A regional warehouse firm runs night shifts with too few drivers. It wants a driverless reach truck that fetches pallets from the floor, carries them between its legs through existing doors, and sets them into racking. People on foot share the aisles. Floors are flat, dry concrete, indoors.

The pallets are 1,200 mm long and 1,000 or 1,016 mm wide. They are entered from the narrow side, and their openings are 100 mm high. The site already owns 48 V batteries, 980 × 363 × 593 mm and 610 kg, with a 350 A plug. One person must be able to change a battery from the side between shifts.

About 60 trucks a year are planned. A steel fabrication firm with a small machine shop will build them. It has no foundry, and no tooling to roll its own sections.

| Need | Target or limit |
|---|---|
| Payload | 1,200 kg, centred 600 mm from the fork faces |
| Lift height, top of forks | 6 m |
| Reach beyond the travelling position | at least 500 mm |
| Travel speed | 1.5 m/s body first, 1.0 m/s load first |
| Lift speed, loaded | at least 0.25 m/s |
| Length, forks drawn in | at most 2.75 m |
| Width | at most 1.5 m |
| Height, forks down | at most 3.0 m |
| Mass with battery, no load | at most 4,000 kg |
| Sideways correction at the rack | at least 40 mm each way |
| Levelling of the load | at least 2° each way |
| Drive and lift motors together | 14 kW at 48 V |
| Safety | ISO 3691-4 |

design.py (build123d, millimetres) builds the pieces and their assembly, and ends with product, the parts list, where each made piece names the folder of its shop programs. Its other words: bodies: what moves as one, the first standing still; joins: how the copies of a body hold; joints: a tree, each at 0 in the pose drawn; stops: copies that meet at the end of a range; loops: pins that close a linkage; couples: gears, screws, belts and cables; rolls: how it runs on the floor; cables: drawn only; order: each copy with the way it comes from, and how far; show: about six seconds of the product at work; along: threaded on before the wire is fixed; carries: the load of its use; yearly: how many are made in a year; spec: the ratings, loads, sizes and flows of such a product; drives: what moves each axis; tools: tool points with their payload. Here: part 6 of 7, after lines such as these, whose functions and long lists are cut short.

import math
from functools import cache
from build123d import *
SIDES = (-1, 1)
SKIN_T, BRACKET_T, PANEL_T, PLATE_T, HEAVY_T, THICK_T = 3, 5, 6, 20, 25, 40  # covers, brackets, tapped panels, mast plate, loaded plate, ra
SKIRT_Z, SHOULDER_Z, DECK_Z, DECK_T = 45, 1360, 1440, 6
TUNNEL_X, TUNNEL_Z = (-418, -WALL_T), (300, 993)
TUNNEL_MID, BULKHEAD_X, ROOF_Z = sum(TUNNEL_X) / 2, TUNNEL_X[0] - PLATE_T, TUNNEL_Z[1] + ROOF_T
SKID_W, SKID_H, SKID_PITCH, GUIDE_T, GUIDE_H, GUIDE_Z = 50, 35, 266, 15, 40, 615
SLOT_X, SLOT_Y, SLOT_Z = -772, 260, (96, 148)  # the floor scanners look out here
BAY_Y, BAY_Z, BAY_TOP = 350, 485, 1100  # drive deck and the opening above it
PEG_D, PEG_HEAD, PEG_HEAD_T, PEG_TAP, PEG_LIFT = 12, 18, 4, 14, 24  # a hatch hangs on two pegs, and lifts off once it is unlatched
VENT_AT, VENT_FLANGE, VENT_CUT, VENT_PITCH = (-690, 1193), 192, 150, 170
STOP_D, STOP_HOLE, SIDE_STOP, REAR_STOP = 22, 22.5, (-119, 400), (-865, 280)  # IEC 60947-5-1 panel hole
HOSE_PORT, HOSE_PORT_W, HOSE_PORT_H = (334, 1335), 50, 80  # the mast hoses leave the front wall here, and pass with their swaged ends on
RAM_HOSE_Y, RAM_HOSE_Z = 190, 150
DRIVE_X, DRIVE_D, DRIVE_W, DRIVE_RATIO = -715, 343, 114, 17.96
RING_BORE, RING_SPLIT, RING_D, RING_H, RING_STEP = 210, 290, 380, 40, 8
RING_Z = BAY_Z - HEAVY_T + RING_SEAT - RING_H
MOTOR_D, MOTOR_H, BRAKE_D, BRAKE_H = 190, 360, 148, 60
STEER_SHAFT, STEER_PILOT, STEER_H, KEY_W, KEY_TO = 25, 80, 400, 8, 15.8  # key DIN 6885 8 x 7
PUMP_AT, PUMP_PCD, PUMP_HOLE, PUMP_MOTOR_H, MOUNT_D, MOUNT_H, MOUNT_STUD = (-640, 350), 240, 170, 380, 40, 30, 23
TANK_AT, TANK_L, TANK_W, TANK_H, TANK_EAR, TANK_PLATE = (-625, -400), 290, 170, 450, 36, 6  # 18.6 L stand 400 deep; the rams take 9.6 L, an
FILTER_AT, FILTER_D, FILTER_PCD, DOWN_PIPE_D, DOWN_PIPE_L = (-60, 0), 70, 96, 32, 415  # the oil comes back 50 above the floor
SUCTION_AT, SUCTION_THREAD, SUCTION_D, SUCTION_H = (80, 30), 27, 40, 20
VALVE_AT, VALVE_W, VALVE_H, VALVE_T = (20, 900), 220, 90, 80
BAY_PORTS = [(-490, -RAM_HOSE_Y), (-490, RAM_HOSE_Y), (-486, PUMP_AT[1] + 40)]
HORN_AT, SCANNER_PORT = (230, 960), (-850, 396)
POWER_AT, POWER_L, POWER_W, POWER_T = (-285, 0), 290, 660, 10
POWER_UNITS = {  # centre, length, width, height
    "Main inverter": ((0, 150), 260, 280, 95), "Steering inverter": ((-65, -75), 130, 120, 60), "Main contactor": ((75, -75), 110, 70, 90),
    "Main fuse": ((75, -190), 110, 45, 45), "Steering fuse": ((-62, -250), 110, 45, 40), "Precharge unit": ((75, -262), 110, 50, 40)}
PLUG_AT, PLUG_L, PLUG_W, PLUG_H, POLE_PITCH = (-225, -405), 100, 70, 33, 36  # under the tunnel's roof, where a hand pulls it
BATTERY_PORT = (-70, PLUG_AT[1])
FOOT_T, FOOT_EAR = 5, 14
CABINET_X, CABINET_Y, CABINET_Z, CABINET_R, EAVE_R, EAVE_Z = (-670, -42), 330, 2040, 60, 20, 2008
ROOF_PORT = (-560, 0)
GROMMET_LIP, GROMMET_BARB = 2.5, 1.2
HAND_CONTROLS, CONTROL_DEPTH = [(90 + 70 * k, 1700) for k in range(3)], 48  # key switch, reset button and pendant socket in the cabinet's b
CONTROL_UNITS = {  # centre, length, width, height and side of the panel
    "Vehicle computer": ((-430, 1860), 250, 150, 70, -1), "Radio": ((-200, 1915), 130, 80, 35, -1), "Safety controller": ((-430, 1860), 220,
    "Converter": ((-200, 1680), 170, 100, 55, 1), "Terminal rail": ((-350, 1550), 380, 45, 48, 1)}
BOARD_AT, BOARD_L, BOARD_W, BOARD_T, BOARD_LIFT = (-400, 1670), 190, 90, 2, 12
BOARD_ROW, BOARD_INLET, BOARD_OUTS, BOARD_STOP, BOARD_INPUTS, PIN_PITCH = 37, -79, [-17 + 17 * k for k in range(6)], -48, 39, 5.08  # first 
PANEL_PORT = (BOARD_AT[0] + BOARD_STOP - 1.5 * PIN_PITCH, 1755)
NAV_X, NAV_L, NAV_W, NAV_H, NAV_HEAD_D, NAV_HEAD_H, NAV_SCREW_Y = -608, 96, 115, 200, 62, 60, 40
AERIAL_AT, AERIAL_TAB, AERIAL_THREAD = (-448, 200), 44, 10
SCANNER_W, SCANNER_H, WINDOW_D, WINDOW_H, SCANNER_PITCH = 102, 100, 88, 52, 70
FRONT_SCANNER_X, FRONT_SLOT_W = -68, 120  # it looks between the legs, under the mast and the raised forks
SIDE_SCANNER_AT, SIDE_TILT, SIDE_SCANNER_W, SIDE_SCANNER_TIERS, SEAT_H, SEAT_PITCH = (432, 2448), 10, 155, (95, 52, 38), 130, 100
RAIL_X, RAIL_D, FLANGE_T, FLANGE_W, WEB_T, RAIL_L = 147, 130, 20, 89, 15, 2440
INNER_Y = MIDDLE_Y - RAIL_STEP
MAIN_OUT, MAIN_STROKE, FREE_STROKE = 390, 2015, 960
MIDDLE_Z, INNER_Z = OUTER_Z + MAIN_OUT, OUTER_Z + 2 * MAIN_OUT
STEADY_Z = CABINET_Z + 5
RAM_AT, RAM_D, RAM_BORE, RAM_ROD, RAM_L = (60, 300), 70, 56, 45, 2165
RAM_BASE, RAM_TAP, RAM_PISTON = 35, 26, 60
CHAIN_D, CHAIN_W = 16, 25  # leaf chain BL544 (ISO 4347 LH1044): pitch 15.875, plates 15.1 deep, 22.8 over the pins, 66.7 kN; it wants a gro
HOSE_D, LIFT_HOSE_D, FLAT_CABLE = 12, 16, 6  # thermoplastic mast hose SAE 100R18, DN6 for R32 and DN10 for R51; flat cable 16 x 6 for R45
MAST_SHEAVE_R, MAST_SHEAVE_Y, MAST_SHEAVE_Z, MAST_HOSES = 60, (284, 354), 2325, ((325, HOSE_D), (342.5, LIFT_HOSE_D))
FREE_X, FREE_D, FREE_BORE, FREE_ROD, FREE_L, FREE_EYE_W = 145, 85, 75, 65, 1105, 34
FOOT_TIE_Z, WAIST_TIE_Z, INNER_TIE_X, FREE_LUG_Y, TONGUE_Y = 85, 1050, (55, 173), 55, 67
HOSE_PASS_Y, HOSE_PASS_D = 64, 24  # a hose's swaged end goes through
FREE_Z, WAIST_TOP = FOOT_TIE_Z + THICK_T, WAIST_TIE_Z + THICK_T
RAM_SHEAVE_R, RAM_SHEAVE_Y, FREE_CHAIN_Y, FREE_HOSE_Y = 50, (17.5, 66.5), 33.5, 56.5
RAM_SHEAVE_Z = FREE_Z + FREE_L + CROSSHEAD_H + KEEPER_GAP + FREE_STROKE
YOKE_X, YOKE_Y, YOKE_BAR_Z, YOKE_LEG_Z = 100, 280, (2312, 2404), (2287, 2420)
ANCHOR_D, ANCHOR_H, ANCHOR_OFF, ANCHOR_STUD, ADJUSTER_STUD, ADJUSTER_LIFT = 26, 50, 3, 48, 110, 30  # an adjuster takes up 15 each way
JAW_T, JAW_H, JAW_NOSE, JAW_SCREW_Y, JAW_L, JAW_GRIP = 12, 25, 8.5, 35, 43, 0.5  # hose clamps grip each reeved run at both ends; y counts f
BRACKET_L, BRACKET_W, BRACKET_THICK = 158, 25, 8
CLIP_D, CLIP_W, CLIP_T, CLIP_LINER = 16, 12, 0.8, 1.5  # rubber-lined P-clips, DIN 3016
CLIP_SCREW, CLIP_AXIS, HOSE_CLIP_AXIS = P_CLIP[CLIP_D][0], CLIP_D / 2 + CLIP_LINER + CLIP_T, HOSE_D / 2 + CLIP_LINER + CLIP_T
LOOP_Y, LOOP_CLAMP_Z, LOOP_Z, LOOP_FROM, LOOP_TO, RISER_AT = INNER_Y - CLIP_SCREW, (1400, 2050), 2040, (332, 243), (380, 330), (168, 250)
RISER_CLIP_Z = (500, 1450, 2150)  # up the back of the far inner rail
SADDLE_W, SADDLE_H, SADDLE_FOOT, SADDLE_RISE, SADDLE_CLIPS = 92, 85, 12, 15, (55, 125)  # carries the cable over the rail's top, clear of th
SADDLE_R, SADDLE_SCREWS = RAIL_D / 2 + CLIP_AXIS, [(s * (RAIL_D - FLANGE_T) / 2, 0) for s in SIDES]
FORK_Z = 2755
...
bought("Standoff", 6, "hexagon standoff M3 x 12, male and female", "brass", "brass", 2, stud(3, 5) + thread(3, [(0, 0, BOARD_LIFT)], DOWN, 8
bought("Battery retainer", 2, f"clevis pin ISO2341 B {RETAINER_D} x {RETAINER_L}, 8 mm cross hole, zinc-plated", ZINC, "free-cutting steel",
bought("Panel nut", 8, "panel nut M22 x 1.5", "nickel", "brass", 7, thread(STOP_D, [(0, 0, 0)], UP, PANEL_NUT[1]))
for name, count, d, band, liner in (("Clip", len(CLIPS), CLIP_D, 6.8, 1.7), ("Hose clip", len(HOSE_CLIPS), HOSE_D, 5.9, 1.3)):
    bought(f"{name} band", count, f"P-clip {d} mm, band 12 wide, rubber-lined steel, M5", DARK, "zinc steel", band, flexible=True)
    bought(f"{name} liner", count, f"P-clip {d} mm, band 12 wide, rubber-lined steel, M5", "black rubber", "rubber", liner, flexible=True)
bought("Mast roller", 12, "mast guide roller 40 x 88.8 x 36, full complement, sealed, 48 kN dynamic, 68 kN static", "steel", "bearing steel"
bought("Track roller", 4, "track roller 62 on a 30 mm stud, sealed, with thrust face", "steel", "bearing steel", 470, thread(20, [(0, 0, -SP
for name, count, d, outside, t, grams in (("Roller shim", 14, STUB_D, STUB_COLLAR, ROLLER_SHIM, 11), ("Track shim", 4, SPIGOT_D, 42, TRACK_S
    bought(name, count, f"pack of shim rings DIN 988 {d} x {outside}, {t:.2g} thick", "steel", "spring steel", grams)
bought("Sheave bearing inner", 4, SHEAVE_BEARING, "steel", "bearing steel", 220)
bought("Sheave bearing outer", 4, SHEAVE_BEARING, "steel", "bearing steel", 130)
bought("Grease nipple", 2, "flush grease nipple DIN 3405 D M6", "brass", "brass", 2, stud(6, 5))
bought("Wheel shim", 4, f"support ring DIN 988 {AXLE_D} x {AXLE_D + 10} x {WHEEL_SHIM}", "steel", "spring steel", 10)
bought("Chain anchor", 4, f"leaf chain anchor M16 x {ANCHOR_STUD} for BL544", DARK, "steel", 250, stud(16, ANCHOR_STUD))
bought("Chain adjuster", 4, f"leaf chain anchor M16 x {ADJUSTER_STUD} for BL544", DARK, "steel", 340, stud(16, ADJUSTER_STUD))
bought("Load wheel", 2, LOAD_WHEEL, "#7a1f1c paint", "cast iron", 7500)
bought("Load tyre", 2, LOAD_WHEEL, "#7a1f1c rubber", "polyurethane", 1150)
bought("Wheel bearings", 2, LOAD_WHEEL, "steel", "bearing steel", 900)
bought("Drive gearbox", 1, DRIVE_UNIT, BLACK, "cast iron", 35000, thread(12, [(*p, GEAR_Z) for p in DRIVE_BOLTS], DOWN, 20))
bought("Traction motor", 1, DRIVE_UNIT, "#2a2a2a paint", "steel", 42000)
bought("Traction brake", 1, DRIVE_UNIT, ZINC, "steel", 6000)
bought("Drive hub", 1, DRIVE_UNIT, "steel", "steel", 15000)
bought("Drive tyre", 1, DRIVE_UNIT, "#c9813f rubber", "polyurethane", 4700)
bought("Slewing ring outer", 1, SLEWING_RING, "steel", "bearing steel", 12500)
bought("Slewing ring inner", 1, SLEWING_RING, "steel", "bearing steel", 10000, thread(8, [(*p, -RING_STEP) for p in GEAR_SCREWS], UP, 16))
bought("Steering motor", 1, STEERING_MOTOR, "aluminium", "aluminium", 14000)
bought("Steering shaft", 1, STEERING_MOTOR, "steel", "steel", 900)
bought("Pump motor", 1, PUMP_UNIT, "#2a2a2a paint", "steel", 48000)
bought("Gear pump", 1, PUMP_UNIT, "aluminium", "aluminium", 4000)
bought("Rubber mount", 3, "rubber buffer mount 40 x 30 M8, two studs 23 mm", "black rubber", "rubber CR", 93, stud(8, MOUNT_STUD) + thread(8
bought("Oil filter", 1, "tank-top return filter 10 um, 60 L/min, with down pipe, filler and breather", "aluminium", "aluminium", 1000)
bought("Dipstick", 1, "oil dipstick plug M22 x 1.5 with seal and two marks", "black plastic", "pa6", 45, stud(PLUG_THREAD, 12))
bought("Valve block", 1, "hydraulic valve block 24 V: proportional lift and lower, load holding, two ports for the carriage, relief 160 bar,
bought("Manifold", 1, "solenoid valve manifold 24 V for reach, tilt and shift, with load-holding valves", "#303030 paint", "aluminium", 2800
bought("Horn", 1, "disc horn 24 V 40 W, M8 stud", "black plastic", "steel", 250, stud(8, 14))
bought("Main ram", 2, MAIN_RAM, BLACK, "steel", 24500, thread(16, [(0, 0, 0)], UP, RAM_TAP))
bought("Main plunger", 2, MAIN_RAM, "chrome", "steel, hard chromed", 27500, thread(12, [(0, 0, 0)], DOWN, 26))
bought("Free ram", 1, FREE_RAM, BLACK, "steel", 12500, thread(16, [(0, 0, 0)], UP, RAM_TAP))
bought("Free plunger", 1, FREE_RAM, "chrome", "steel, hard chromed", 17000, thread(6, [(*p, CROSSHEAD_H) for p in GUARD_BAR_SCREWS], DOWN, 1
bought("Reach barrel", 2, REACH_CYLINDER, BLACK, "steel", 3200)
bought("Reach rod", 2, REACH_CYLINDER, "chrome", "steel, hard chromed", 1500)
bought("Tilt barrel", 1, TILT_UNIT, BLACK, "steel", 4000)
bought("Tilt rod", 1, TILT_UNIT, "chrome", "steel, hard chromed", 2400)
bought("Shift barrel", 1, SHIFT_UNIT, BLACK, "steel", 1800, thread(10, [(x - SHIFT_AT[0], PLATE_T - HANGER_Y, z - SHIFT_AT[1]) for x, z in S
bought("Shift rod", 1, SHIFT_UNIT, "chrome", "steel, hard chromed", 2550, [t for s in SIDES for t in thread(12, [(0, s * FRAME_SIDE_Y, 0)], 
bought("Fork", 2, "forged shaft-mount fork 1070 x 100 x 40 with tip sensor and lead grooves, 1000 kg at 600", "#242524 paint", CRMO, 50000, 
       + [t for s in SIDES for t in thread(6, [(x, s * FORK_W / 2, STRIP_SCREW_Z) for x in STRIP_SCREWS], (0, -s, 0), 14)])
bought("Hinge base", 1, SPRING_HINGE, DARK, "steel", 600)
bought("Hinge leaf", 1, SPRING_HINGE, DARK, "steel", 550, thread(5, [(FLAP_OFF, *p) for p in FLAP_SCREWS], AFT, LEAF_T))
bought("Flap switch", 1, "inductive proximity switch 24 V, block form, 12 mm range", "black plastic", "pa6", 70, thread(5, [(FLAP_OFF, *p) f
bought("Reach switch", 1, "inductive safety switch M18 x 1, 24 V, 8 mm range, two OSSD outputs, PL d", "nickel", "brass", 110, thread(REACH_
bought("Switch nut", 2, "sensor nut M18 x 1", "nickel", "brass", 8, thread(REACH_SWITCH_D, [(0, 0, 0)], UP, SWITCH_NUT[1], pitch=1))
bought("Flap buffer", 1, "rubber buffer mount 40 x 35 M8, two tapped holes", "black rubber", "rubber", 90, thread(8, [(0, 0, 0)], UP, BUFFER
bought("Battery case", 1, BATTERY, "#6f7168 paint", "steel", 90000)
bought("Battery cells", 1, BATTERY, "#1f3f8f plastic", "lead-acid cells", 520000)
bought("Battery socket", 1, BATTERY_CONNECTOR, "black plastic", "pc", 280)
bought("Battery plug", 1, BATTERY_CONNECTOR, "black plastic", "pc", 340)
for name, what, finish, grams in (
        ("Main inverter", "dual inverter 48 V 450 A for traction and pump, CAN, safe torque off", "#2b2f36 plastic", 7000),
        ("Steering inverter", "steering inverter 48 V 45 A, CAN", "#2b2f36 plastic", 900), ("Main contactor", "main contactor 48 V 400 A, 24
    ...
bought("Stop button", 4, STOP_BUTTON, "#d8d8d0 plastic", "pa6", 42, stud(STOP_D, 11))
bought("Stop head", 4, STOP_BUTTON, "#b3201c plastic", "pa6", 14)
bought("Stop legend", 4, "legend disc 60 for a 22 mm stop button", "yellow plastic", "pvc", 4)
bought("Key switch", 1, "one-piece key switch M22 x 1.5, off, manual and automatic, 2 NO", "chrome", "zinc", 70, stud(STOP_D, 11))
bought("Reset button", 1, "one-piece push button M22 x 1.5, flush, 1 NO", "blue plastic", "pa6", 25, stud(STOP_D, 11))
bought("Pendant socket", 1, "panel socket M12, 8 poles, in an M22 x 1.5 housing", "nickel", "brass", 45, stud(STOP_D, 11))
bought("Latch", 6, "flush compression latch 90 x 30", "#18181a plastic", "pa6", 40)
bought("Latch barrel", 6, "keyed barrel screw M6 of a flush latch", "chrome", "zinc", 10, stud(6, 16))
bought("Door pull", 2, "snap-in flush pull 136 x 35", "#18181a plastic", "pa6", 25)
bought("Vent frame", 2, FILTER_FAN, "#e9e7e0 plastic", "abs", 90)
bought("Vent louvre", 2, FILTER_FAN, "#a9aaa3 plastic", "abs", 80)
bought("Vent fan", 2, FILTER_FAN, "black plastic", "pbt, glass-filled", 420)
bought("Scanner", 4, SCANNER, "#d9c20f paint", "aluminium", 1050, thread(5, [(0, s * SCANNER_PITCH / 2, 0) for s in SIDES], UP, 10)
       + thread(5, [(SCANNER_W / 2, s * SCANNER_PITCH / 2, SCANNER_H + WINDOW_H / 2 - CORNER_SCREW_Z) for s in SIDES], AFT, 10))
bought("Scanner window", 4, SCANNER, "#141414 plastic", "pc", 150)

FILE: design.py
SIDE_SCANNER = "safety laser scanner 190 deg, 5.5 m field, 24 V 19 W"
bought("Side scanner", 2, SIDE_SCANNER, "#d9c20f paint", "aluminium", 3000, thread(6, [(*p, 0) for p in SEAT_HOLES], UP, 12))
bought("Side window", 2, SIDE_SCANNER, "#141414 plastic", "pc", 300)
NAVIGATOR = "navigation laser 360 deg, 70 m, 24 V 36 W"
bought("Navigation laser", 1, NAVIGATOR, "#4f86bd paint", "aluminium", 1900, thread(6, [(x - NAV_X, y, 0) for x, y in NAV_SCREWS], UP, 12))
bought("Navigation head", 1, NAVIGATOR, "#18181a plastic", "pc", 500)
PALLET_SCANNER = "pallet-finding laser scanner, 24 V 10 W"
bought("Pallet scanner", 1, PALLET_SCANNER, "#2f5f9d paint", "aluminium", 950, thread(6, [(x, PALLET_SCANNER_Y, z) for x, z in GUARD_SCREWS], FAR, 10))
bought("Pallet window", 1, PALLET_SCANNER, "#141414 plastic", "pc", 150)
LAMP = "signal tower 46 mm, LED red and amber, 24 V 3 W, M22"
bought("Lamp base", 1, LAMP, "#d8d8d0 plastic", "pc", 60, stud(STOP_D, 10))
bought("Red lens", 1, LAMP, "#a3161c plastic", "pc", 30)
bought("Amber lens", 1, LAMP, "#ff9a12 plastic", "pc", 30)
bought("Aerial", 2, "stub aerial 2.4 and 5 GHz, M10 x 1", "black plastic", "abs", 30, stud(AERIAL_THREAD, 22, pitch=1))
DRAW_WIRE = "absolute pull encoder for 10 m of lift, two channels, CANopen Safety, 24 V"
bought("Encoder base", 1, DRAW_WIRE, "#18181a paint", "aluminium", 900)
bought("Encoder drum", 1, DRAW_WIRE, "#2f6fae paint", "aluminium", 2600)
bought("Encoder collar", 1, DRAW_WIRE, "#18181a plastic", "pa6", 60)
bought("Encoder plug", 1, DRAW_WIRE, "nickel", "brass", 80)
bought("Wire eye", 1, "ball-joint wire end M5", "steel", "steel", 40, stud(5, 8))


def every(*names):
    """All copies of those pieces; a name that ends in a number stands for that copy alone."""
    return [copy for name in names for copy in ([f"{name}-{k + 1}" for k in range(PARTS[name][0])] if name in PARTS else [name])]


def some(name, *numbers):
    return [f"{name}-{k}" for k in numbers]


def several(names, *numbers):
    return [copy for name in names for copy in some(name, *numbers)]


def joined(kind, *rows):
    """Each row pairs two lists of copies; the shorter list is spread evenly over the longer."""
    out = []
    for row in rows:
        a, b = (every(side) if isinstance(side, str) else side for side in row)
        n = max(len(a), len(b))
        out += [[a[k * len(a) // n], b[k * len(b) // n], kind] for k in range(n)]
    return out


def put(names, *moves):
    """A step of assembly; the moves lead from the piece's place outward."""
    names = every(*names.split(", ")) if isinstance(names, str) else names
    if len(moves) == 1:
        way = Vector(moves[0])
        return [{"put": names, "from": list(way.normalized()), "travel": way.length}]
    return [{"put": names, **({"path": [list(m) for m in moves]} if moves else {})}]


def both(names, *moves):
    """The same step on each side; the moves are those of the far side. Several pieces go in together."""
    lists = [every(name) for name in names.split(", ")] if isinstance(names, str) else [names]
    halves = [[c for one in lists for c in one[k * len(one) // 2:(k + 1) * len(one) // 2]] for k in (0, 1)]
    return [step for s, half in zip(SIDES, halves) for step in put(half, *((x, s * y, z) for x, y, z in moves))]


def group(name, *steps):
    return [{"group": name, "steps": [step for listed in steps for step in listed]}]


def dx(length):
    return length, 0, 0


def dy(length):
    return 0, length, 0


def dz(length):
    return 0, 0, length


def rollers(numbers, *moves):
    """Each is pressed onto its stub, over its shims."""
    return [*both(some("Roller shim", *numbers), *moves), *both(some("Mast roller", *numbers), *moves)]


def clipped(name, numbers, away, *moves):
    """A clip is closed round its line and set down; its screw follows it."""
    return [step for k in numbers for step in put([f"{name} band-{k}", f"{name} liner-{k}"], away, *moves) + put([f"{name} screw-{k}"], away, *moves)]


def clamped(station, way, *moves):
    """The jaws of a station's two hose clamps, and their screws, which come from the front (1) or the rear (-1)."""
    first = 2 * station - 1
    return [*both(some("Clamp jaw", first, first + 1), *moves), *both(some("Clamp jaw", first + len(CLAMPS), first + len(CLAMPS) + 1), *moves),
            *both(some("Clamp screw", *range(2 * first - 1, 2 * first + 3)), dx(way * 40), *moves)]


def sheave_group(name, k, bearing, *rest):
    way = SIDES[k - 1]
    return group(f"{name.lower()} {k}", put(some(name, k)), put([f"Sheave bearing inner-{bearing}", f"Sheave bearing outer-{bearing}"], dy(-way * 80)),
                 *(put(some(piece, k), dy(way * 80)) for piece in rest))


NAMED_SIDES = ((-1, 1, "near"), (1, 2, "far"))
INNER_CHEEKS, INNER_RAILS = every("Near inner cheek", "Inner cheek"), every("Near inner rail", "Inner rail")
CARRIAGE_CHEEKS = every("Near carriage cheek", "Carriage cheek")

CHASSIS_ORDER = [
    put("Shell"), put("Drive deck", dx(1000)), put("Bulkhead", dx(500)), put("Tunnel floor", dx(500)), put("Battery skid", dx(500)), put("Battery guide", dx(500)),
    put("Tunnel roof", dx(500)), put("Retainer block", dx(500)), put("Front wall", dx(100)), put("Top deck", dz(200)), both("Leg", dy(200)), both("Outer cheek", dy(100)), both(INNER_CHEEKS, dy(-100), dx(400)),
    put("Leg nose", dx(100)), put("Mast hook", dx(1100)), put("Mast lug", dx(1100)),
    both("Load wheel, Load tyre, Wheel bearings", dz(250)), put("Wheel shim", dz(250)), both("Wheel axle", dy(150)), both("Axle keeper", dy(-40), dx(200)), both("Axle screw", dy(-40), dx(200)),
    both("Keeper screw", dy(-40), dx(200)),
    *(step for k, side_name in ((1, "near"), (2, "far")) for step in (
        group(f"{side_name} scanner", put(some("Corner bracket", k)), put([f"Scanner-{k}", f"Scanner window-{k}"], dx(-150)), put(some("Floor scanner screw", 2 * k - 1, 2 * k), dx(100))),
        put([f"@{side_name} scanner"], dz(-300)))),
    both("Corner screw", dy(200)), both("Corner nut", dy(-30), dz(-300)),
    group("front scanner", put("Front bracket"), put("Scanner-4, Scanner window-4", dx(150)), put(some("Floor scanner screw", 5, 6), dx(-100))),
    put(["@front scanner"], dz(-300)), put("Front bracket screw", dz(-300))]

BAY_ORDER = [
    put("Deck grommet", dz(50)), put("Battery grommet", dz(200), dy(-400)), put("Wall grommet, Hose grommet", dx(1100)),
    put("Valve block", dx(-700)), put("Valve bolt", dx(-700)), put("Horn", dx(-700)),
    group("tank", put("Tank base"), put("Suction boss, Drain boss", dz(-50)), put("Tank wall-1", dz(500)), put("Tank baffle", dz(500)), put("Tank wall-2", dz(500)), put("Tank rim", dz(50)),
          put("Drain seal", dz(-50)), put("Drain plug", dz(-50)), put("Tank gasket", dz(50)), put("Tank lid", dz(50)), put("Lid screw", dz(50)), put("Oil filter, Dipstick", dz(450)), put("Filter screw", dz(80))),
    put(["@tank"], dz(30), dy(250), dx(-600)), put("Tank bolt", dz(540), dy(200), dx(-600)),
    put("Rubber mount", dz(30), dy(-150), dx(-600)), put("Pump motor, Gear pump", dz(140), dy(-200), dx(-600)), put("Pump nut", dz(440), dy(-130), dx(-600)),
    put("Slewing ring outer, Slewing ring inner", dz(-500)), put("Ring bolt", dz(-500)), put("Ring gear", dz(-500)), put("Gear screw", dz(-500)),
    put("Steering motor, Steering shaft", dz(120), dx(-500)), put("Steering bolt", dz(440), dx(-500)), put("Steering pinion", dz(-450)), put("Pinion circlip", dz(-450)),
    put("Gear guard", dz(-500)), put("Gear guard screw", dz(-500)),
    put("Drive gearbox, Traction motor, Traction brake, Drive hub, Drive tyre", dz(-1000)), put("Gearbox bolt", dz(560), dx(-600)),
    put("Steering dog", dz(60), dx(-600)), put("Dog bolt", dz(130), dx(-600)),
    put("Battery socket, Battery plug", dz(-60), dy(-300)), put("Socket screw", dz(-60), dy(-300)),
    group("power", put("Power panel"), put(list(every(*POWER_UNITS)), dz(150)), put("Power unit screw", dz(150))),
    put(["@power"], dz(125), dy(-1000)), put("Panel bolt", dz(150), dy(-1000))]

HEAD_ORDER = group(
    "head", put("Head cheek-1"), put("Hose post", dx(100)), put("Post grommet", dz(50)), put("Head tie", dy(200)), put("Head cheek-2", dy(100)), both(some("Track bar", 5, 6, 7, 8), dy(100)), both("Sleeve bush", dy(100)),
    group("apron", put("Apron plate"), both("Apron hanger", dy(100)), put("Thrust pad", dx(15), dz(-200)), put("Pad screw", dx(100)), put("Tilt barrel, Tilt rod", dx(-300)), put("Tilt rod pin", dy(200))),
    put(["@apron"], dx(350)), group("sleeve", put("Tilt sleeve"), both("Bar bush", dy(60))), put(["@sleeve"], dy(360)), both("Sleeve circlip", dy(100)),
    put("Tilt base pin", dy(260)), both(some("Pin circlip", 9, 10), dy(60)), put("Shift barrel, Shift rod", dx(150)), put("Shift barrel bolt", dy(-400)))

SCISSOR_ORDER = group(
    "scissor", put("Cross tube"), put("Rod lug", dx(-150)), put("Near inner arm", dy(-100)), put("Inner arm", dy(100)), both(some("Arm bush", 1, 2, 3, 4), dy(100)),
    both(some("Track shim", 1, 2), dy(-40), dz(-150)), both(some("Track roller", 1, 2), dy(-40), dz(-150)), both(some("Roller screw", 1, 2), dy(100)),
    HEAD_ORDER, put(["@head"], dz(-1100)), put("Cross pin", dy(700)), both("Thrust washer", dy(300)), put(some("Pivot spacer", 3, 4), dx(250)),
    *(step for s, k, side_name in NAMED_SIDES for step in (
        group(f"{side_name} arm", put(some("Outer arm", k)), put(some("Arm bush", 2 * k + 3, 2 * k + 4), dy(100)), put(some("Track shim", k + 2), dy(s * 100)),
              put(some("Track roller", k + 2), dy(s * 100)), put(some("Roller screw", k + 2), dy(-s * 100))),
        put([f"@{side_name} arm"], dy(s * 300)))),
    put("Front shaft", dy(700)), *(both(some(name, *numbers), dy(300)) for name in ("Pivot shim", "Pivot circlip") for numbers in ((1, 2), (3, 4))))

CARRIAGE_ORDER = group(
    "carriage", put("Carriage top"), put("Cylinder hanger", dz(-200)), put("Near carriage cheek", dy(-100)), put("Carriage cheek", dy(100)), put(some("Track bar", 1, 2, 3, 4), dz(-500)),
    both("Carriage stub", dy(100)), put("Near wing", dx(200)), put("Far wing", dx(200)), put("Wire flag", dz(250)), rollers(range(9, 13), dy(45), dx(-200)),
    clipped("Clip", range(8, 12), dx(-200)), clipped("Clip", range(12, 16), dz(200)), clipped("Hose clip", (1, 2), dy(60), dx(-200)), clipped("Hose clip", (3, 4), dy(-60), dx(-200)),
    put("Reach switch", dz(200)), put("Switch nut-1", dz(200)), put("Switch nut-2", dz(-60), dx(200)), put("Junction box", dz(200)), put("Junction screw", dz(200)),
    SCISSOR_ORDER, put(["@scissor"], dz(-1100)), put(some("Pivot spacer", 1, 2), (-200, 0, 120)), put("Rear shaft", dy(750)),
    put("Key plate-3", dx(-200)), put(some("Key plate screw", 5, 6), dy(300)),
    both("Reach barrel, Reach rod", dx(-200)), both("Reach base pin", dy(450)), both("Grease nipple", dy(300)), both("Reach rod pin", dy(450)),
    both(some("Pin circlip", 1, 5, 2, 6), dy(-20), dx(-200)), both(some("Pin circlip", 3, 7, 4, 8), dy(350)),
    put("Manifold", dz(200)), put("Manifold bolt", dz(200)))


def adjusters(numbers, *moves):
    """Each goes in with its jam nut on; the lock nuts follow from below."""
    return [*(step for k in numbers for step in (group(f"adjuster {k}", put(some("Chain adjuster", k)), put(some("Jam nut", k), dz(-120))), put([f"@adjuster {k}"], *moves))),
            put(some("Adjuster nut", *numbers), dz(-70), dx(-200))]


INNER_ORDER = group(
    "inner mast", put("Foot tie"), put(INNER_RAILS, dx(200)), put("Carriage stop", dx(100)), put("Waist tie", dx(-200)), put(some("Clamp bracket", 5, 6), dx(-200)),
    put("Yoke leg", dx(-200)), put("Yoke bar", dx(-100)), both(some("Rail stub", 5, 6), dy(100)), rollers((7, 8), dy(100)),
    clipped("Clip", (1, 2, 3), dx(-200)), clipped("Clip", (4, 5), dx(200)), clamped(3, 1, dx(200)),
    group("crosshead", put("Free ram, Free plunger"), put("Ram sheave pin", dy(200)),
          *(step for s, k, _ in NAMED_SIDES for step in (sheave_group("Ram sheave", k, k + 2), put([f"@ram sheave {k}"], dy(s * 100)))),
          both("Sheave circlip", dy(60)), put("Crosshead keeper", dz(60)), put("Crosshead screw", dz(60))),
    put(["@crosshead"], dx(300)), put("Ram foot bolt-3", dz(-200)), put(some("Ram lug bolt", 3, 4), dz(80), dx(300)),
    *adjusters((3, 4), dz(100), dx(-200)), CARRIAGE_ORDER, put(["@carriage"], dz(800)), put("Stop lug", dz(-260), dx(300)), put("Stop lug screw", dx(300)),
    group("saddle", put("Cable saddle"), clipped("Clip", (6, 7), dy(-60))), put(["@saddle"], dz(800)), put("Saddle screw", dz(800)),
    group("anchor bar", put("Anchor bar"), put(some("Clamp bracket", 7, 8), dz(200)), put(some("Chain anchor", 3, 4), dz(60)), put(some("Anchor nut", 3, 4), dz(-60)),
          clipped("Hose clip", (5, 6), dz(200)), clamped(4, -1, dx(-100))),
    put(["@anchor bar"], dz(-200), dx(400)), put("Anchor bar bolt", dz(-60), dx(400)))

STAGES_ORDER = group(  # the inner mast goes in from below, and is shut in by the bolted foot
    "stages", put("Middle crown"), put("Middle rail", dx(200)), put("Outer sheave cheek", dx(-200)), put("Ram seat", dx(-200)), put("Inner sheave cheek", dx(-200)), put("Sheave keeper", dx(-200)),
    put("Foot lug", dx(-200)), both(some("Rail stub", 1, 2), dy(100)), both(some("Rail stub", 3, 4), dy(-100), dz(100)), rollers((3, 4), dy(100)), rollers((5, 6), dy(-100), dz(100)),
    INNER_ORDER, put(["@inner mast"], dz(-3500)), put("Middle foot", dz(-100)), put("Foot screw", dz(-100)),
    *(step for _, k, side_name in NAMED_SIDES for step in (
        group(f"{side_name} chain arm", put(some("Chain arm", k)), put(some("Clamp bracket", k + 2), dz(200)), put(some("Chain anchor", k), dz(60)), put(some("Anchor nut", k), dz(-60))),
        put([f"@{side_name} chain arm"], dz(-60), dx(-200)))),
    put("Chain arm bolt", dz(80), dx(-200)), clamped(2, -1, dx(-200)))

MAST_ORDER = group(
    "mast", put("Mast foot"), both("Mast side", dy(100)), put("Outer rail", dx(200)), put("Rail cap", dz(200)), both("Trunnion", dy(100)), both("Lower tie leg", dy(100)),
    both("Upper tie leg", dy(100)), put("Ram steady", dx(-300)), put(some("Clamp bracket", 1, 2), dx(-200)), put("Lower tie bar", dx(-100)), put("Upper tie bar", dx(-100)), both("Tie doubler", dy(100)),
    *(step for s, k, side_name in NAMED_SIDES for step in (
        group(f"{side_name} ram", put(several(("Main ram", "Main plunger"), k)), put(some("Ram band", k), dz(-1600))), put([f"@{side_name} ram"], (80, -s * 80, 0), dx(400)))),
    put(some("Ram foot bolt", 1, 2), dz(-100)), put(some("Ram lug bolt", 1, 2), dz(700)), put("Ram shim", dz(100)), STAGES_ORDER, put(["@stages"], dz(2300)), put("Plunger screw", dz(400)),
    *(put(some(name, *numbers), dz(600), dx(-400)) for name, numbers in (("Roller shim", (13, 14)), ("Roller shim", (1, 2)), ("Mast roller", (1, 2)))),
    both("Roller pin", dy(100)), put("Pin set screw", dz(40), dx(-400)),
    *(step for k in (1, 2) for step in (sheave_group("Mast sheave", k, k, "Sheave spacer"), put([f"@mast sheave {k}"], dx(-300)))),
    both("Mast sheave pin", dy(250)), put(some("Key plate", 1, 2), dx(-300)), both(some("Key plate screw", 1, 2, 3, 4), dy(150)),
    *adjusters((1, 2), dz(200), dx(-200)), clamped(1, -1, dx(-200)))


def off_flap(length):
    return length * cos(FLAP_ANGLE), 0, length * sin(FLAP_ANGLE)


FORK_ORDER = [
    put("Fork bar", dy(1000)), put("Lower bar", dy(1000)), both("Fork", dy(450)), put("Fork bolt", dx(-48), dz(-400), dy(-1000)), put("Top bar", dx(600)), both("Frame side", dy(300)),
    both("Frame screw", dy(300)), both("Bar washer", dy(300)), both("Bar bolt", dy(300)), both("Rod washer", dy(300)), both("Rod bolt", dy(300)),
    both("Fork strip", dy(400)), both("Strip screw", dy(400)), put("Hinge base, Hinge leaf", dx(1200)), put("Hinge screw", dz(600)),
    group("flap", put("Load flap"), put("Flap switch, Flap buffer", dx(-200)), put("Switch screw, Buffer screw", off_flap(100))),
    put(["@flap"], dx(1200)), put("Flap screw", off_flap(1200)), put("Wire eye", dz(-20), dy(-200)),
    group("pallet scanner", put("Scanner guard"), put("Pallet scanner, Pallet window", dz(-250)), put("Pallet scanner screw", dy(-60))), put(["@pallet scanner"], dy(-300)), put("Guard screw", dy(-300)),
    put("Encoder plate", dy(-300)), put("Encoder plate screw", dy(-300)), put("Encoder base, Encoder drum, Encoder collar, Encoder plug", dy(-300)), put("Encoder screw", dy(-300))]

CONTROLS = list(CONTROL_UNITS)
CABINET_ORDER = group(
    "cabinet", put("Cabinet floor"), put("Cabinet back", dx(-200)), put("Control panel", dx(700)), both("Cabinet frame", dy(100)), put("Cabinet front", dx(100)), put("Cabinet roof", dz(100)),
    put("Bridge strut", dz(100)), put("Sensor bridge", dz(100)), put("Aerial tab", dx(500)), put("Rear visor", dx(-300)),
    put("Roof grommet", dz(30), dx(600)), put("Bridge grommet", dz(100)), put("Panel grommet", dy(450)),
    put("Key switch, Reset button, Pendant socket", dx(-300)), put(some("Panel nut", 6, 7, 8), dx(150), dy(450)),
    put(every(*CONTROLS[:2]), dy(-450)), put(some("Control unit screw", 1, 2, 3, 4), dy(-450)), put(every(*CONTROLS[2:]), dy(450)), put(some("Control unit screw", *range(5, 11)), dy(450)),
    put("Standoff", dy(-450)), put("Driver board", dy(-450)), put("Board screw", dy(-450)), put("Navigation laser, Navigation head", dz(100)), put("Laser bolt", dz(-60), dx(700)),
    put("Lamp base, Red lens, Amber lens", dz(300)), put("Panel nut-5", dz(-60), dx(-300)), put("Aerial", dz(300)), put("Aerial nut", dz(-30), dx(500)),
    group("rear scanner", put("Scanner cradle"), put("Scanner-3, Scanner window-3", tuple(CRADLE.z_dir * 150)), put("Rear scanner screw", tuple(CRADLE.z_dir * -60))),
    put(["@rear scanner"], dz(-200), dx(-400)), both("Cradle screw", dy(400)))

HOOD_ORDER = group(
    "hood", put("Scanner hood"), put("Scanner seat", dz(-250)), put("Hood grommet", dx(50)), both("Side scanner, Side window", (0, 300 * sin(SIDE_TILT), -300 * cos(SIDE_TILT))),
    both("Side scanner screw", (0, -40 * cos(SIDE_TILT), -40 * sin(SIDE_TILT)), dz(-250)))

COVER_ORDER = [
    put("Battery case, Battery cells", dy(-1200)), both("Battery retainer", dz(250), dy(300)), both("Vent frame, Vent louvre, Vent fan", dy(250)), both("Vent screw", dy(200)),
    *(step for k, place in enumerate(STOP_PLACES, 1) for step in (put(some("Stop legend", k), tuple(place.z_dir * 80), (-400 * (k > 2), math.copysign(400, place.origin.Y), 0)),
                                                                  put([f"Stop button-{k}", f"Stop head-{k}"], tuple(place.z_dir * 80), (-400 * (k > 2), math.copysign(400, place.origin.Y), 0)),
                                                                  put(some("Panel nut", k), tuple(place.z_dir * -50), *([dz(-300), dx(-300)] if k > 2 else [(-100, 0, -120), dy(place.origin.Y)])))),
    put("Rear door", dx(-250)), put("Rear door screw", dx(-100)), put("Wheel cover", dx(-100)), put("Wheel cover screw", dx(-100)),
    *(step for s, k in zip(SIDES, (1, 2)) for step in (
        group(f"hatch {k}", put(some("Hatch", k)), put(some("Hatch peg", 2 * k - 1, 2 * k), dy(-s * 50)), put(some("Hatch screw", 2 * k - 1, 2 * k), dy(s * 50))),
        put([f"@hatch {k}"], dz(PEG_LIFT), dy(s * 200)))),
    both("Cabinet door", dy(20), dx(-120), dy(400)), both("Cabinet door screw", dy(400)),
    both("Door pull", dy(400)), *(both(some(name, *numbers), dy(400)) for name in ("Latch", "Latch barrel") for numbers in ((1, 2, 3, 4), (5, 6)))]

ORDER = [*CHASSIS_ORDER, *BAY_ORDER, MAST_ORDER, put(["@mast"], dz(130), dx(1200)), put(some("Mast shim", 1, 2), dz(-300)), both(some("Mast shim", 3, 4), dz(200), dy(400)),
         put("Mast clamp", dx(1100)), both("Mast bolt", dy(300)), *FORK_ORDER,
         CABINET_ORDER, put(["@cabinet"], dx(-1000)), both("Cabinet bolt", dz(60), dy(450)), HOOD_ORDER, put(["@hood"], dx(-10), dz(200), dx(-900)), put("Hood bolt", dx(1700)), put("Hood nut", dx(-30), dz(-140), dy(800)), *COVER_ORDER]


def on_carriage(centre, y=0):
    return [centre[0], y, FORK_Z + centre[1]]


def hinge(name, on, moves, at, axis, **words):
    return {"name": name, "type": "hinge", "on": on, "moves": moves, "at": list(at), "axis": list(axis), **words}


def slide(name, on, moves, at, axis, span):
    return {"name": name, "type": "slide", "on": on, "moves": moves, "at": list(at), "axis": list(axis), "range": list(span)}


def toward(base, eye):
    return Vector(eye[0] - base[0], 0, eye[1] - base[1]).normalized()


MAIN_RANGE = (-MAIN_OUT, MAIN_STROKE - MAIN_OUT)

# Chains, hoses and cables

def cable(d, finish, *way, bend=None):
    """A run through corners, which are rounded; a body's name stands before the corners that it carries."""
    corners, body = [], "chassis"
    for item in way:
        if isinstance(item, str):
            body = item
        else:
            corners.append((body, Vector(item)))
    legs = [b - a for (_, a), (_, b) in zip(corners, corners[1:])]
    slopes = [0, *(math.tan(math.radians(a.get_angle(b)) / 2) for a, b in zip(legs, legs[1:])), 0]
    room = [leg.length / (a + b) if a + b > 1e-6 else math.inf for leg, a, b in zip(legs, slopes, slopes[1:])]
    points = [(*corners[0], legs[0])]
    for k, (body, corner) in enumerate(corners[1:-1], 1):
        before, after, r = legs[k - 1].normalized(), legs[k].normalized(), min(bend or 5 * d, room[k - 1], room[k])
        points.append((body, corner - before * r * slopes[k], before))
        if slopes[k] > 0.4:
            points.append((body, corner + (after - before).normalized() * r * (math.hypot(1, slopes[k]) - 1), before + after))
        points.append((body, corner + after * r * slopes[k], after))
    points.append((*corners[-1], legs[-1]))
    apart = [p for p, following in zip(points, points[1:]) if (p[1] - following[1]).length > 1] + points[-1:]
    return {"d": d, "finish": finish, "through": [[body, [round(v, 1) for v in p], [round(v, 3) for v in along.normalized()]] for body, p, along in apart]}


def at(place, *point):
    return (place * Pos(*point)).position


def over(x, y, z, r, rear, middle, front):
    """Up the rear of a sheave at x, y, z and down its front."""
    return [*rear, middle, (x - r, y, z + r), (x + r, y, z + r), *front]


def arch(a, b, z):
    """Up from one terminal to the height z, across, and down onto the other."""
    return [a, (*tuple(a)[:2], z), (*tuple(b)[:2], z), b]


def terminal(name, u, v):
    """On the top of a unit of the power panel."""
    (x, y), *_, high = POWER_UNITS[name]
    return at(POWER, x + u, y + v, POWER_T + high)


def from_socket(v, z, end):
    """From a pole of the battery's socket, through the tunnel's roof to the height z, and down onto a terminal."""
    y = PLUG_AT[1] + v
    return [(PLUG_AT[0] + PLUG_L, y, POLE_Z), *arch((BATTERY_PORT[0], y, POLE_Z), end, z)]


def socket(name, u, edge=-1):
    """On the lower (-1) or upper (1) edge of a unit in the cabinet."""
    (x, z), _, width, high, way = CONTROL_UNITS[name]
    return Vector(x + u, way * (PANEL_T + high) / 2, z + edge * width / 2)


def on_board(u, edge):
    """In the mouth of a terminal on the driver board's lower (-1) or upper (1) edge."""
    return at(BOARD, u, edge * (BOARD_ROW + 4), BOARD_T + 4)


def down_from_rail(k, z, *onward, tier=0):
    """From a terminal of the rail, through the cabinet's floor to the height z, and on."""
    start = socket("Terminal rail", 8 * k - 72) + Vector(dy(14 * tier))
    return [start, (start.X, start.Y, z), *onward]


def rail_to(k, z, end, tier=0):
    return down_from_rail(k, z, (*tuple(end)[:2], z), end, tier=tier)


def through_roof(u, v, end):
    """Down through the cabinet's roof onto a unit's upper edge."""
    x, y = ROOF_PORT[0] + u, ROOF_PORT[1] + v
    return [(x, y, ROOF_RUN), (x, y, CABINET_Z - 42), (end.X, end.Y, CABINET_Z - 42), end]


def on_inner(x, y, z):
    return x, y, INNER_Z + z


def to_the_mast(s, groove):
    """Through the front wall, and up to the top of the clamp under a ram steady."""
    x, y = RAM_AT[0] - MAST_SHEAVE_R, s * MAST_HOSES[groove][0]
    return [(-150, y, WALL_RUN), (WALL_OFF, y, WALL_RUN), (WALL_OFF, y, DECK_Z + 40), (x, y, STEADY_Z - 300), (x, y, CLAMP_TOPS[0])]


def from_the_chain_arm(s, groove):
    """From the top of the clamp on a chain arm, round the chain and in over the foot tie."""
    x, y = RAM_AT[0] + MAST_SHEAVE_R, MAST_HOSES[groove][0]
    return ["inner mast", (x, s * y, CLAMP_TOPS[1]), *(on_inner(u, s * v, z) for u, v, z in ((x, y, FOOT_TURNS[groove][0]), *FOOT_TURNS[groove][1:]))]


def over_mast_sheave(s, groove, d=None):
    """Between those two clamps; d is the thickness of what doesn't fill its groove."""
    y, wide = MAST_HOSES[groove]
    return over(RAM_AT[0], s * y, MIDDLE_Z + MAST_SHEAVE_Z, MAST_SHEAVE_R - (wide - (d or wide)) / 2, [], "middle mast", [])


def up_the_mast(s, groove):
    return [*to_the_mast(s, groove), *over_mast_sheave(s, groove), *from_the_chain_arm(s, groove)]


def from_valve(y, s, groove):
    z = HOSE_RUN + 20 * groove
    return [(VALVE_X, y, VALVE_TOP), (VALVE_X, y, z), (-300, s * MAST_HOSES[groove][0], z)]


def to_carriage(s):
    """Through the clamp under the waist tie, over a ram sheave to the clamp on the anchor bar, and through its clips to the manifold."""
    y, low, high, (mx, my) = s * FREE_HOSE_Y, FORK_Z + CARRIAGE_Z[0] + HOSE_CLIP_AXIS, MANIFOLD_Z + 10, MANIFOLD_AT
    back, front, riser = FREE_X - RAM_SHEAVE_R, FREE_X + RAM_SHEAVE_R, (HOSE_CLIP_X, s * (CARRIAGE_Y - HEAVY_T - HOSE_CLIP_AXIS))
    rear = [on_inner(back + 20, s * 130, FOOT_TURNS[0][-1][2]), *(on_inner(back, s * HOSE_PASS_Y, z) for z in (440, WAIST_TIE_Z - BRACKET_L, WAIST_TOP, WAIST_TOP + 20))]
    port = [(mx - 35, my - 20, high)] if s < 0 else [(mx - 60, -my, high), (mx - 60, 10, high), (mx - 25, my + 50, high)]
    return over(FREE_X, y, INNER_Z + RAM_SHEAVE_Z, RAM_SHEAVE_R, rear, "crosshead",
                ["carriage", (front, y, CLAMP_TOPS[3] - 1.5 * JAW_H), (HOSE_CLIP_X, y, low), (*riser, low), (*riser, high), *port])


def over_the_wing(s):
    """Up behind a wing, outside the carriage stop, over its top edge and in along the front of it, where no stop passes."""
    low, high = (at(place, 0, 0, CLIP_AXIS) for place in BACK_CLIPS[s])
    x, z = EDGE_CLIP_X + CLIP_SCREW, FORK_Z + CARRIAGE_Z[1] + CLIP_AXIS
    return ["carriage", low + Vector(dz(-CLIP_W)), low + Vector(dz(40)), high + Vector(dz(-40)), high + Vector(dz(30)),
            (high.X, s * WING_TURN[0], z + WING_TURN[1]), (x, s * WING_TURN[2], z), (x, s * (TOP_EDGE_Y - CLIP_W), z)]


def to_junction(s):
    """From the last clip into an end of the junction box."""
    x, z, end = EDGE_CLIP_X + CLIP_SCREW, FORK_Z + CARRIAGE_Z[1], JUNCTION_AT[1] + s * (JUNCTION_BOX[0] / 2 - FOOT_EAR)
    return [(x, end + s * 42, z + CLIP_AXIS), (JUNCTION_AT[0] + 13, end + s * 12, z + 22), (JUNCTION_AT[0] + 13, end, z + 22)]


def from_post(u, v, *onward, slack=0):
    """Down from the head's hose post; what goes on to the fork frame bows out by slack, for the side shift."""
    x, y, z = ARCH_X[1] + u, ARCH_Y + v, FORK_Z + POST_Z[0]
    return ["head", (x, y, FORK_Z + POST_Z[1] - BRACKET_T - GROMMET_LIP), *([(x, y, z + 170), (x, y - slack, z + 50)] if slack else [(x, y, z - 10)]), *onward]


def to_reach(k, lane, port):
    """The k-th line from the manifold to each reach cylinder: over the carriage's top, and down that lane to a place on the barrel."""
    x, back, z = MANIFOLD_AT[0] + 14 * (k - 1), CARRIAGE_X[0] - 2, MANIFOLD_Z - 5
    ports = {-1: [(MANIFOLD_AT[0] - 35, 45 - lane, z)], 1: [(x, MANIFOLD_AT[1] + 50, z), (x, lane, z)]}
    return [["carriage", *ports[s], (back, s * lane, z), (back, s * lane, FORK_Z + REACH_BASE[1] + 10),
             f"{side_name} reach barrel", at(place, 0, lane - REACH_Y, port), at(place, 0, 30, port)] for (s, _, side_name), place in zip(NAMED_SIDES, REACH_CYLINDERS)]


def down_the_head(u, v, y, *onward):
    """From the hose post, between the head's cheeks and behind the tilt sleeve."""
    return from_post(u, v, on_carriage((405 + u, 735), y), on_carriage((355, 640), y), *onward)


def to_tilt(u, v, y, port):
    return down_the_head(u, v, y, on_carriage((365, 430), y), "tilt barrel", at(TILT_CYLINDER, -90, y / 3, port), at(TILT_CYLINDER, -37, y / 3, port))


def to_shift(u, v, y):
    return down_the_head(u, v, y, "apron", on_carriage((350, SHIFT_AT[1]), y), on_carriage((SHIFT_AT[0] - SHIFT_D / 2, SHIFT_AT[1]), y))


RUBBER, RED, ORANGE, GREY = "black rubber", "#a82020 rubber", "#d06818 rubber", "#55585a rubber"
VALVE_X, VALVE_TOP, HOSE_RUN, ROOF_RUN = BULKHEAD_X - 52, VALVE_AT[1] + VALVE_H / 2, 1225, CABINET_Z + 38
WALL_RUN, WALL_OFF, CLAMP_TOPS = HOSE_PORT[1] - 17, 16, [place.position.Z + JAW_H / 2 for place in CLAMPS[::2]]
FOOT_TURNS = ((200, (146, 310, 170), (146, 250, 172)), (192, (152, 316, 158), (156, 250, 150)))  # of the small and the large line, on the inner mast
WING_TURN = (405, 65, 316)  # y and height of the corner behind a wing, and y of that in front of it
MANIFOLD_Z, CELL_Z, MOTOR_TOP = FORK_Z + CARRIAGE_Z[1] + 40, TUNNEL_Z[0] + SKID_H + CELL_TOP, RING_Z + RING_H + MOTOR_H
RISER_X, LOOP_X = INNER_BACK - CLIP_AXIS, INNER_FRONT + CLIP_AXIS
POLE_Z, CELL_LEAD_X = TUNNEL_Z[1] - PLUG_H / 2, TUNNEL_X[0] + 40
SUCTION, FILTER = moved([SUCTION_AT, FILTER_AT], TANK_AT)
PUMP_PORT, PORT_Z = PUMP_AT[0] + 50, BAY_Z - 85
LINK = ANCHOR_H - 20

CHAINS = [chain for s in SIDES for chain in (  # leaf chain BL544
    cable(CHAIN_D, DARK, *over(RAM_AT[0], s * RAM_AT[1], MIDDLE_Z + MAST_SHEAVE_Z, MAST_SHEAVE_R, [(RAM_AT[0] - MAST_SHEAVE_R, s * RAM_AT[1], STEADY_Z + PLATE_T + ADJUSTER_LIFT + LINK)], "middle mast",
                               ["inner mast", (RAM_AT[0] + MAST_SHEAVE_R, s * RAM_AT[1], INNER_Z + FOOT_TIE_Z + LINK)])),
    cable(CHAIN_D, DARK, *over(FREE_X, s * FREE_CHAIN_Y, INNER_Z + RAM_SHEAVE_Z, RAM_SHEAVE_R,
                               ["inner mast", (FREE_X - RAM_SHEAVE_R - ANCHOR_OFF, s * FREE_CHAIN_Y, INNER_Z + WAIST_TOP + ADJUSTER_LIFT + LINK)], "crosshead",
                               ["carriage", (FREE_X + RAM_SHEAVE_R + ANCHOR_OFF, s * FREE_CHAIN_Y, FORK_Z + CARRIAGE_Z[0] + LINK)])))]

HOSES = [  # tank, pump, valve block, rams; then supply and return to the manifold, and two hoses to each of its cylinders
    cable(25, RUBBER, (*SUCTION, BAY_Z - SUCTION_H), (*SUCTION, PORT_Z - 25), (BULKHEAD_X - 25, -250, PORT_Z - 25), (BULKHEAD_X - 25, PUMP_AT[1] - 25, PORT_Z), (PUMP_PORT, PUMP_AT[1] - 25, PORT_Z)),
    cable(19, RUBBER, (PUMP_PORT, BAY_PORTS[2][1], PORT_Z), *arch((*BAY_PORTS[2], PORT_Z), (VALVE_X, VALVE_AT[0] + 65, VALVE_TOP), 1060)),
    cable(19, RUBBER, *arch((VALVE_X, VALVE_AT[0] - 65, VALVE_TOP), (*FILTER, LID_Z + 55), 1110)),
    *(cable(16, RUBBER, (VALVE_X, VALVE_AT[0] + s * 60, VALVE_TOP - VALVE_H), (VALVE_X, VALVE_AT[0] + s * 60, 780), (VALVE_X, s * RAM_HOSE_Y, 600), (VALVE_X, s * RAM_HOSE_Y, RAM_HOSE_Z),
            (RAM_AT[0], s * RAM_HOSE_Y, RAM_HOSE_Z), (RAM_AT[0], s * (RAM_AT[1] - RAM_D / 2), RAM_HOSE_Z)) for s in SIDES),
    cable(LIFT_HOSE_D, RUBBER, *from_valve(0, -1, 1), *up_the_mast(-1, 1), on_inner(FREE_X, -FREE_D / 2, FREE_Z + RAM_BASE + 10), bend=MAST_SHEAVE_R),
    *(cable(HOSE_D, RUBBER, *from_valve(22 * s, s, 0), *up_the_mast(s, 0), *to_carriage(s)) for s in SIDES),
    *(cable(10, RUBBER, *way) for k, lane, port in ((0, 167, 75), (1, 179, 190)) for way in to_reach(k, lane, port)),
    cable(ARCH_D, RUBBER, "carriage", (ARCH_X[0], ARCH_Y, MANIFOLD_Z + 20), (ARCH_X[0], ARCH_Y, FORK_Z + ARCH_Z), (ARCH_X[1], ARCH_Y, FORK_Z + ARCH_Z),
          "head", (ARCH_X[1], ARCH_Y, FORK_Z + POST_Z[1] - BRACKET_T - GROMMET_LIP)),
    cable(8, RUBBER, *to_tilt(-7, 1, -21, 50)), cable(8, RUBBER, *to_tilt(-3, 8, 21, 105)), cable(8, RUBBER, *to_shift(1, 0, -36)), cable(8, RUBBER, *to_shift(6, 7, 36))]

POWER_CABLES = [
    *(cable(16, colour, (PLUG_AT[0] - PLUG_L, y, POLE_Z), (CELL_LEAD_X, y, POLE_Z), *[(CELL_LEAD_X, end, POLE_Z)] * (end != y), (CELL_LEAD_X, end, CELL_Z))
      for colour, y, end in ((RED, PLUG_AT[1] - POLE_PITCH / 2, PLUG_AT[1] - POLE_PITCH / 2), (RUBBER, PLUG_AT[1] + POLE_PITCH / 2, -PLUG_AT[1]))),
    cable(16, RED, *from_socket(-POLE_PITCH / 2, 1165, terminal("Main fuse", -25, 0))),
    cable(16, RED, *arch(terminal("Main fuse", 25, -8), terminal("Main contactor", 25, 8), 1165)),
    cable(16, RED, *arch(terminal("Main contactor", -25, -8), terminal("Main inverter", 50, -100), 1175)),
    cable(16, RUBBER, *from_socket(POLE_PITCH / 2, 1190, terminal("Main inverter", -100, -100))),
    *(cable(12, ORANGE, terminal("Main inverter", -90 + 25 * k, -50), (POWER_AT[0] - 90 + 25 * k, 100, 1200), (DRIVE_X + 20, 14 - 14 * k, 1200),
            "drive", (DRIVE_X + 20, 14 - 14 * k, MOTOR_TOP + 260), (DRIVE_X + x, y, MOTOR_TOP + 130), (DRIVE_X + x, y, MOTOR_TOP + 15))
      for k, (x, y) in enumerate(turned((MOTOR_D / 2 - 11, 0), angle) for angle in (30, 0, -30))),
    *(cable(12, ORANGE, *arch(terminal("Main inverter", -65 + 25 * k, 100), at(PUMP, 30 * k, 0, PUMP_MOTOR_H + 15), 1185 + 15 * k)) for k in (-1, 0, 1)),
    cable(8, RED, *arch(terminal("Main contactor", -28, -26), terminal("Steering fuse", 25, 0), 1145)),
    cable(8, RED, *arch(terminal("Steering fuse", -25, 0), terminal("Steering inverter", 20, -45), 1110)),
    cable(5, RED, *arch(terminal("Main fuse", 36, -17), terminal("Precharge unit", 30, 0), 1095)),
    cable(5, RED, *arch(terminal("Precharge unit", -12, 0), terminal("Main contactor", -12, -24), 1122)),
    cable(8, RUBBER, *arch(terminal("Main inverter", -75, -120), terminal("Steering inverter", 35, 30), 1150)),
    cable(10, ORANGE, *arch(terminal("Steering inverter", -20, -30), at(STEER, 0, 0, STEER_H), 1130)),
    cable(8, RED, *rail_to(17, 1190, terminal("Main fuse", 0, 14))), cable(8, RUBBER, *rail_to(16, 1205, terminal("Main inverter", -55, -120), tier=1))]

CABINET_CABLES = [
    *(cable(6, GREY, socket(name, u), socket(name, u) + Vector(dz(-15)), socket("Terminal rail", v, 1) + Vector(dz(15)), socket("Terminal rail", v, 1))
      for name, u, v in (("Converter", -20, 135), ("Converter", 20, 165), ("Safety controller", -40, -120), ("Safety controller", 0, -80), ("Safety controller", 40, -40))),
    *(cable(6, GREY, *arch(start, (start.X, 42, socket("Terminal rail", 0).Z), CABINET_FLOOR_Z + 35))
      for start in (socket("Vehicle computer", -88), socket("Vehicle computer", -76), socket("Radio", 0))),
    *(cable(5, GREY, at(place, 0, 0, -CONTROL_DEPTH), at(place, 0, 0, -CONTROL_DEPTH - 30), (CABINET_X[0] + CONTROL_DEPTH + 30, y, 1600 + 10 * k), (end.X, end.Y, 1600 + 10 * k), end)
      for k, (place, (y, _)) in enumerate(zip(HAND_PLACES, HAND_CONTROLS)) for end in [socket("Terminal rail", 12 * k - 168, 1)]),
    cable(6, GREY, *arch(socket("Vehicle computer", 95, 1), socket("Radio", -40, 1), CABINET_Z - 55)),
    cable(8, GREY, *arch(socket("Vehicle computer", 60, 1), socket("Safety controller", 60, 1), CABINET_Z - 40)),
    *(cable(6, GREY, *arch(mouth, (mouth.X, 42, socket("Terminal rail", 0).Z), CABINET_FLOOR_Z + 35)) for mouth in (on_board(u + PIN_PITCH / 2, -1) for u in (BOARD_INLET, *BOARD_OUTS))),
    cable(6, GREY, *arch(on_board(BOARD_STOP - 1.5 * PIN_PITCH, 1), (PANEL_PORT[0], 57, PANEL_PORT[1]), PANEL_PORT[1])[:3],
          socket("Safety controller", PANEL_PORT[0] - CONTROL_UNITS["Safety controller"][0][0])),
    cable(8, GREY, on_board(BOARD_INPUTS - 3 * PIN_PITCH, 1), socket("Vehicle computer", BOARD_AT[0] + BOARD_INPUTS - 3 * PIN_PITCH - CONTROL_UNITS["Vehicle computer"][0][0]))]

LOOP = [  # hangs between the two clips; its bottom moves half as far as the carriage
    ["crosshead", [*LOOP_FROM, LOOP_Z + 55], DOWN],
    ["crosshead", list((Vector(*LOOP_FROM, LOOP_Z) + Vector(*LOOP_TO, LOOP_Z)) / 2), list((Vector(LOOP_TO) - Vector(LOOP_FROM)).normalized())],
    ["crosshead", [*LOOP_TO, LOOP_Z + 55], UP]]
RISER = [  # from the foot up the back of the far rail, over the saddle and down to the loop's clip
    *from_the_chain_arm(1, 1)[:-1], on_inner(RISER_AT[0], CARRIAGE_Y - 10, FOOT_TURNS[1][-1][2]), on_inner(RISER_X, RISER_AT[1], RISER_CLIP_Z[0] - 60), on_inner(RISER_X, RISER_AT[1], RISER_CLIP_Z[0] + 60),
    on_inner(*RISER_AT, WAIST_TIE_Z - 40), on_inner(*RISER_AT, WAIST_TOP + 40), on_inner(RISER_X, RISER_AT[1], RISER_CLIP_Z[1] - 60), on_inner(RISER_X, RISER_AT[1], YOKE_LEG_Z[1] - 30),
    *(on_inner(x, INNER_Y - WEB_T / 2 - CLIP_AXIS, RAIL_L + SADDLE_RISE + SADDLE_R) for x in (RISER_X, LOOP_X)), on_inner(LOOP_X, LOOP_Y, RAIL_L - 100), on_inner(LOOP_X, LOOP_Y, LOOP_CLAMP_Z[0] - CLIP_W)]
MAST_CABLE = cable(  # 24 V, CAN, Ethernet and the reach switch's two channels
    FLAT_CABLE, RUBBER, *down_from_rail(18, WALL_RUN, (-278, MAST_HOSES[1][0], WALL_RUN)), *to_the_mast(1, 1), *over_mast_sheave(1, 1, FLAT_CABLE), *RISER[:2], bend=MAST_SHEAVE_R)
MAST_CABLE["through"] += cable(FLAT_CABLE, RUBBER, *RISER, bend=SADDLE_R)["through"][1:] + LOOP + cable(FLAT_CABLE, RUBBER, *over_the_wing(1), *to_junction(1), bend=MAST_SHEAVE_R)["through"]
SLEEVES = [  # round the flat cable wherever it is off its sheave, and round the pallet scanner's lead
    cable(CLIP_D, RUBBER, *to_the_mast(1, 1), bend=MAST_SHEAVE_R), cable(CLIP_D, RUBBER, *RISER, bend=SADDLE_R), cable(CLIP_D, RUBBER, *over_the_wing(-1), bend=MAST_SHEAVE_R)]
SLEEVES[1]["through"] += LOOP + cable(CLIP_D, RUBBER, *over_the_wing(1), bend=MAST_SHEAVE_R)["through"]
PALLET_LEAD = (CARRIAGE_X[1] - WING_T - CLIP_AXIS, 20 - WING_Y)

SIGNAL_CABLES = [
    cable(7, GREY, *down_from_rail(0, 1300, (DRIVE_X, 0, 1300), "drive", (DRIVE_X, 0, MOTOR_TOP + BRAKE_H + 22))),
    cable(7, GREY, *rail_to(1, 1285, (BULKHEAD_X - VALVE_T - 22, VALVE_AT[0], VALVE_AT[1] + 20))),
    cable(5, GREY, *down_from_rail(3, 1240, (VALVE_X - 95, VALVE_AT[0] + 30, 1240), (VALVE_X - 95, VALVE_AT[0] + 30, 760), (VALVE_X, VALVE_AT[0], 760), (VALVE_X, VALVE_AT[0], VALVE_TOP - VALVE_H - 50), tier=1)),
    cable(6, GREY, *rail_to(1, 1260, at(STEER, 16, 0, STEER_H), tier=-1)),
    cable(5, GREY, *rail_to(2, 1270, (BULKHEAD_X - 28, HORN_AT[0], HORN_AT[1] + 42))),
    *(cable(6, GREY, *rail_to(k, 1275, terminal(name, u, v))) for k, name, u, v in ((13, "Main inverter", 20, 20), (12, "Steering inverter", 0, 30), (16, "Main contactor", 0, 20))),
    cable(5, GREY, *rail_to(15, 1290, terminal("Precharge unit", 0, -14), tier=1)),
    cable(6, GREY, *down_from_rail(2, 1300, (VALVE_X, -13 - RAM_HOSE_Y, 1300), (VALVE_X, -13 - RAM_HOSE_Y, RAM_HOSE_Z), (-350, -13 - RAM_HOSE_Y, RAM_HOSE_Z),
                                   *((FRONT_SCANNER_X, y, SLOT_Z[1] + SCANNER_H / 2) for y in (-13 - RAM_HOSE_Y, -SCANNER_W / 2)), tier=-1)),
    *(cable(6, GREY, *rail_to(4 + s, 1320, (SCANNER_PORT[0], s * SCANNER_PORT[1], SLOT_Z[1] + SCANNER_H))) for s in SIDES),
    *(cable(5, GREY, *down_from_rail(7 + s, 1335, (VENT_AT[0] + 64, s * 380, 1335), at(vent, -s * 64, 64, -130), at(vent, -s * 64, 64, -60))) for s, vent in zip(SIDES, VENTS)),
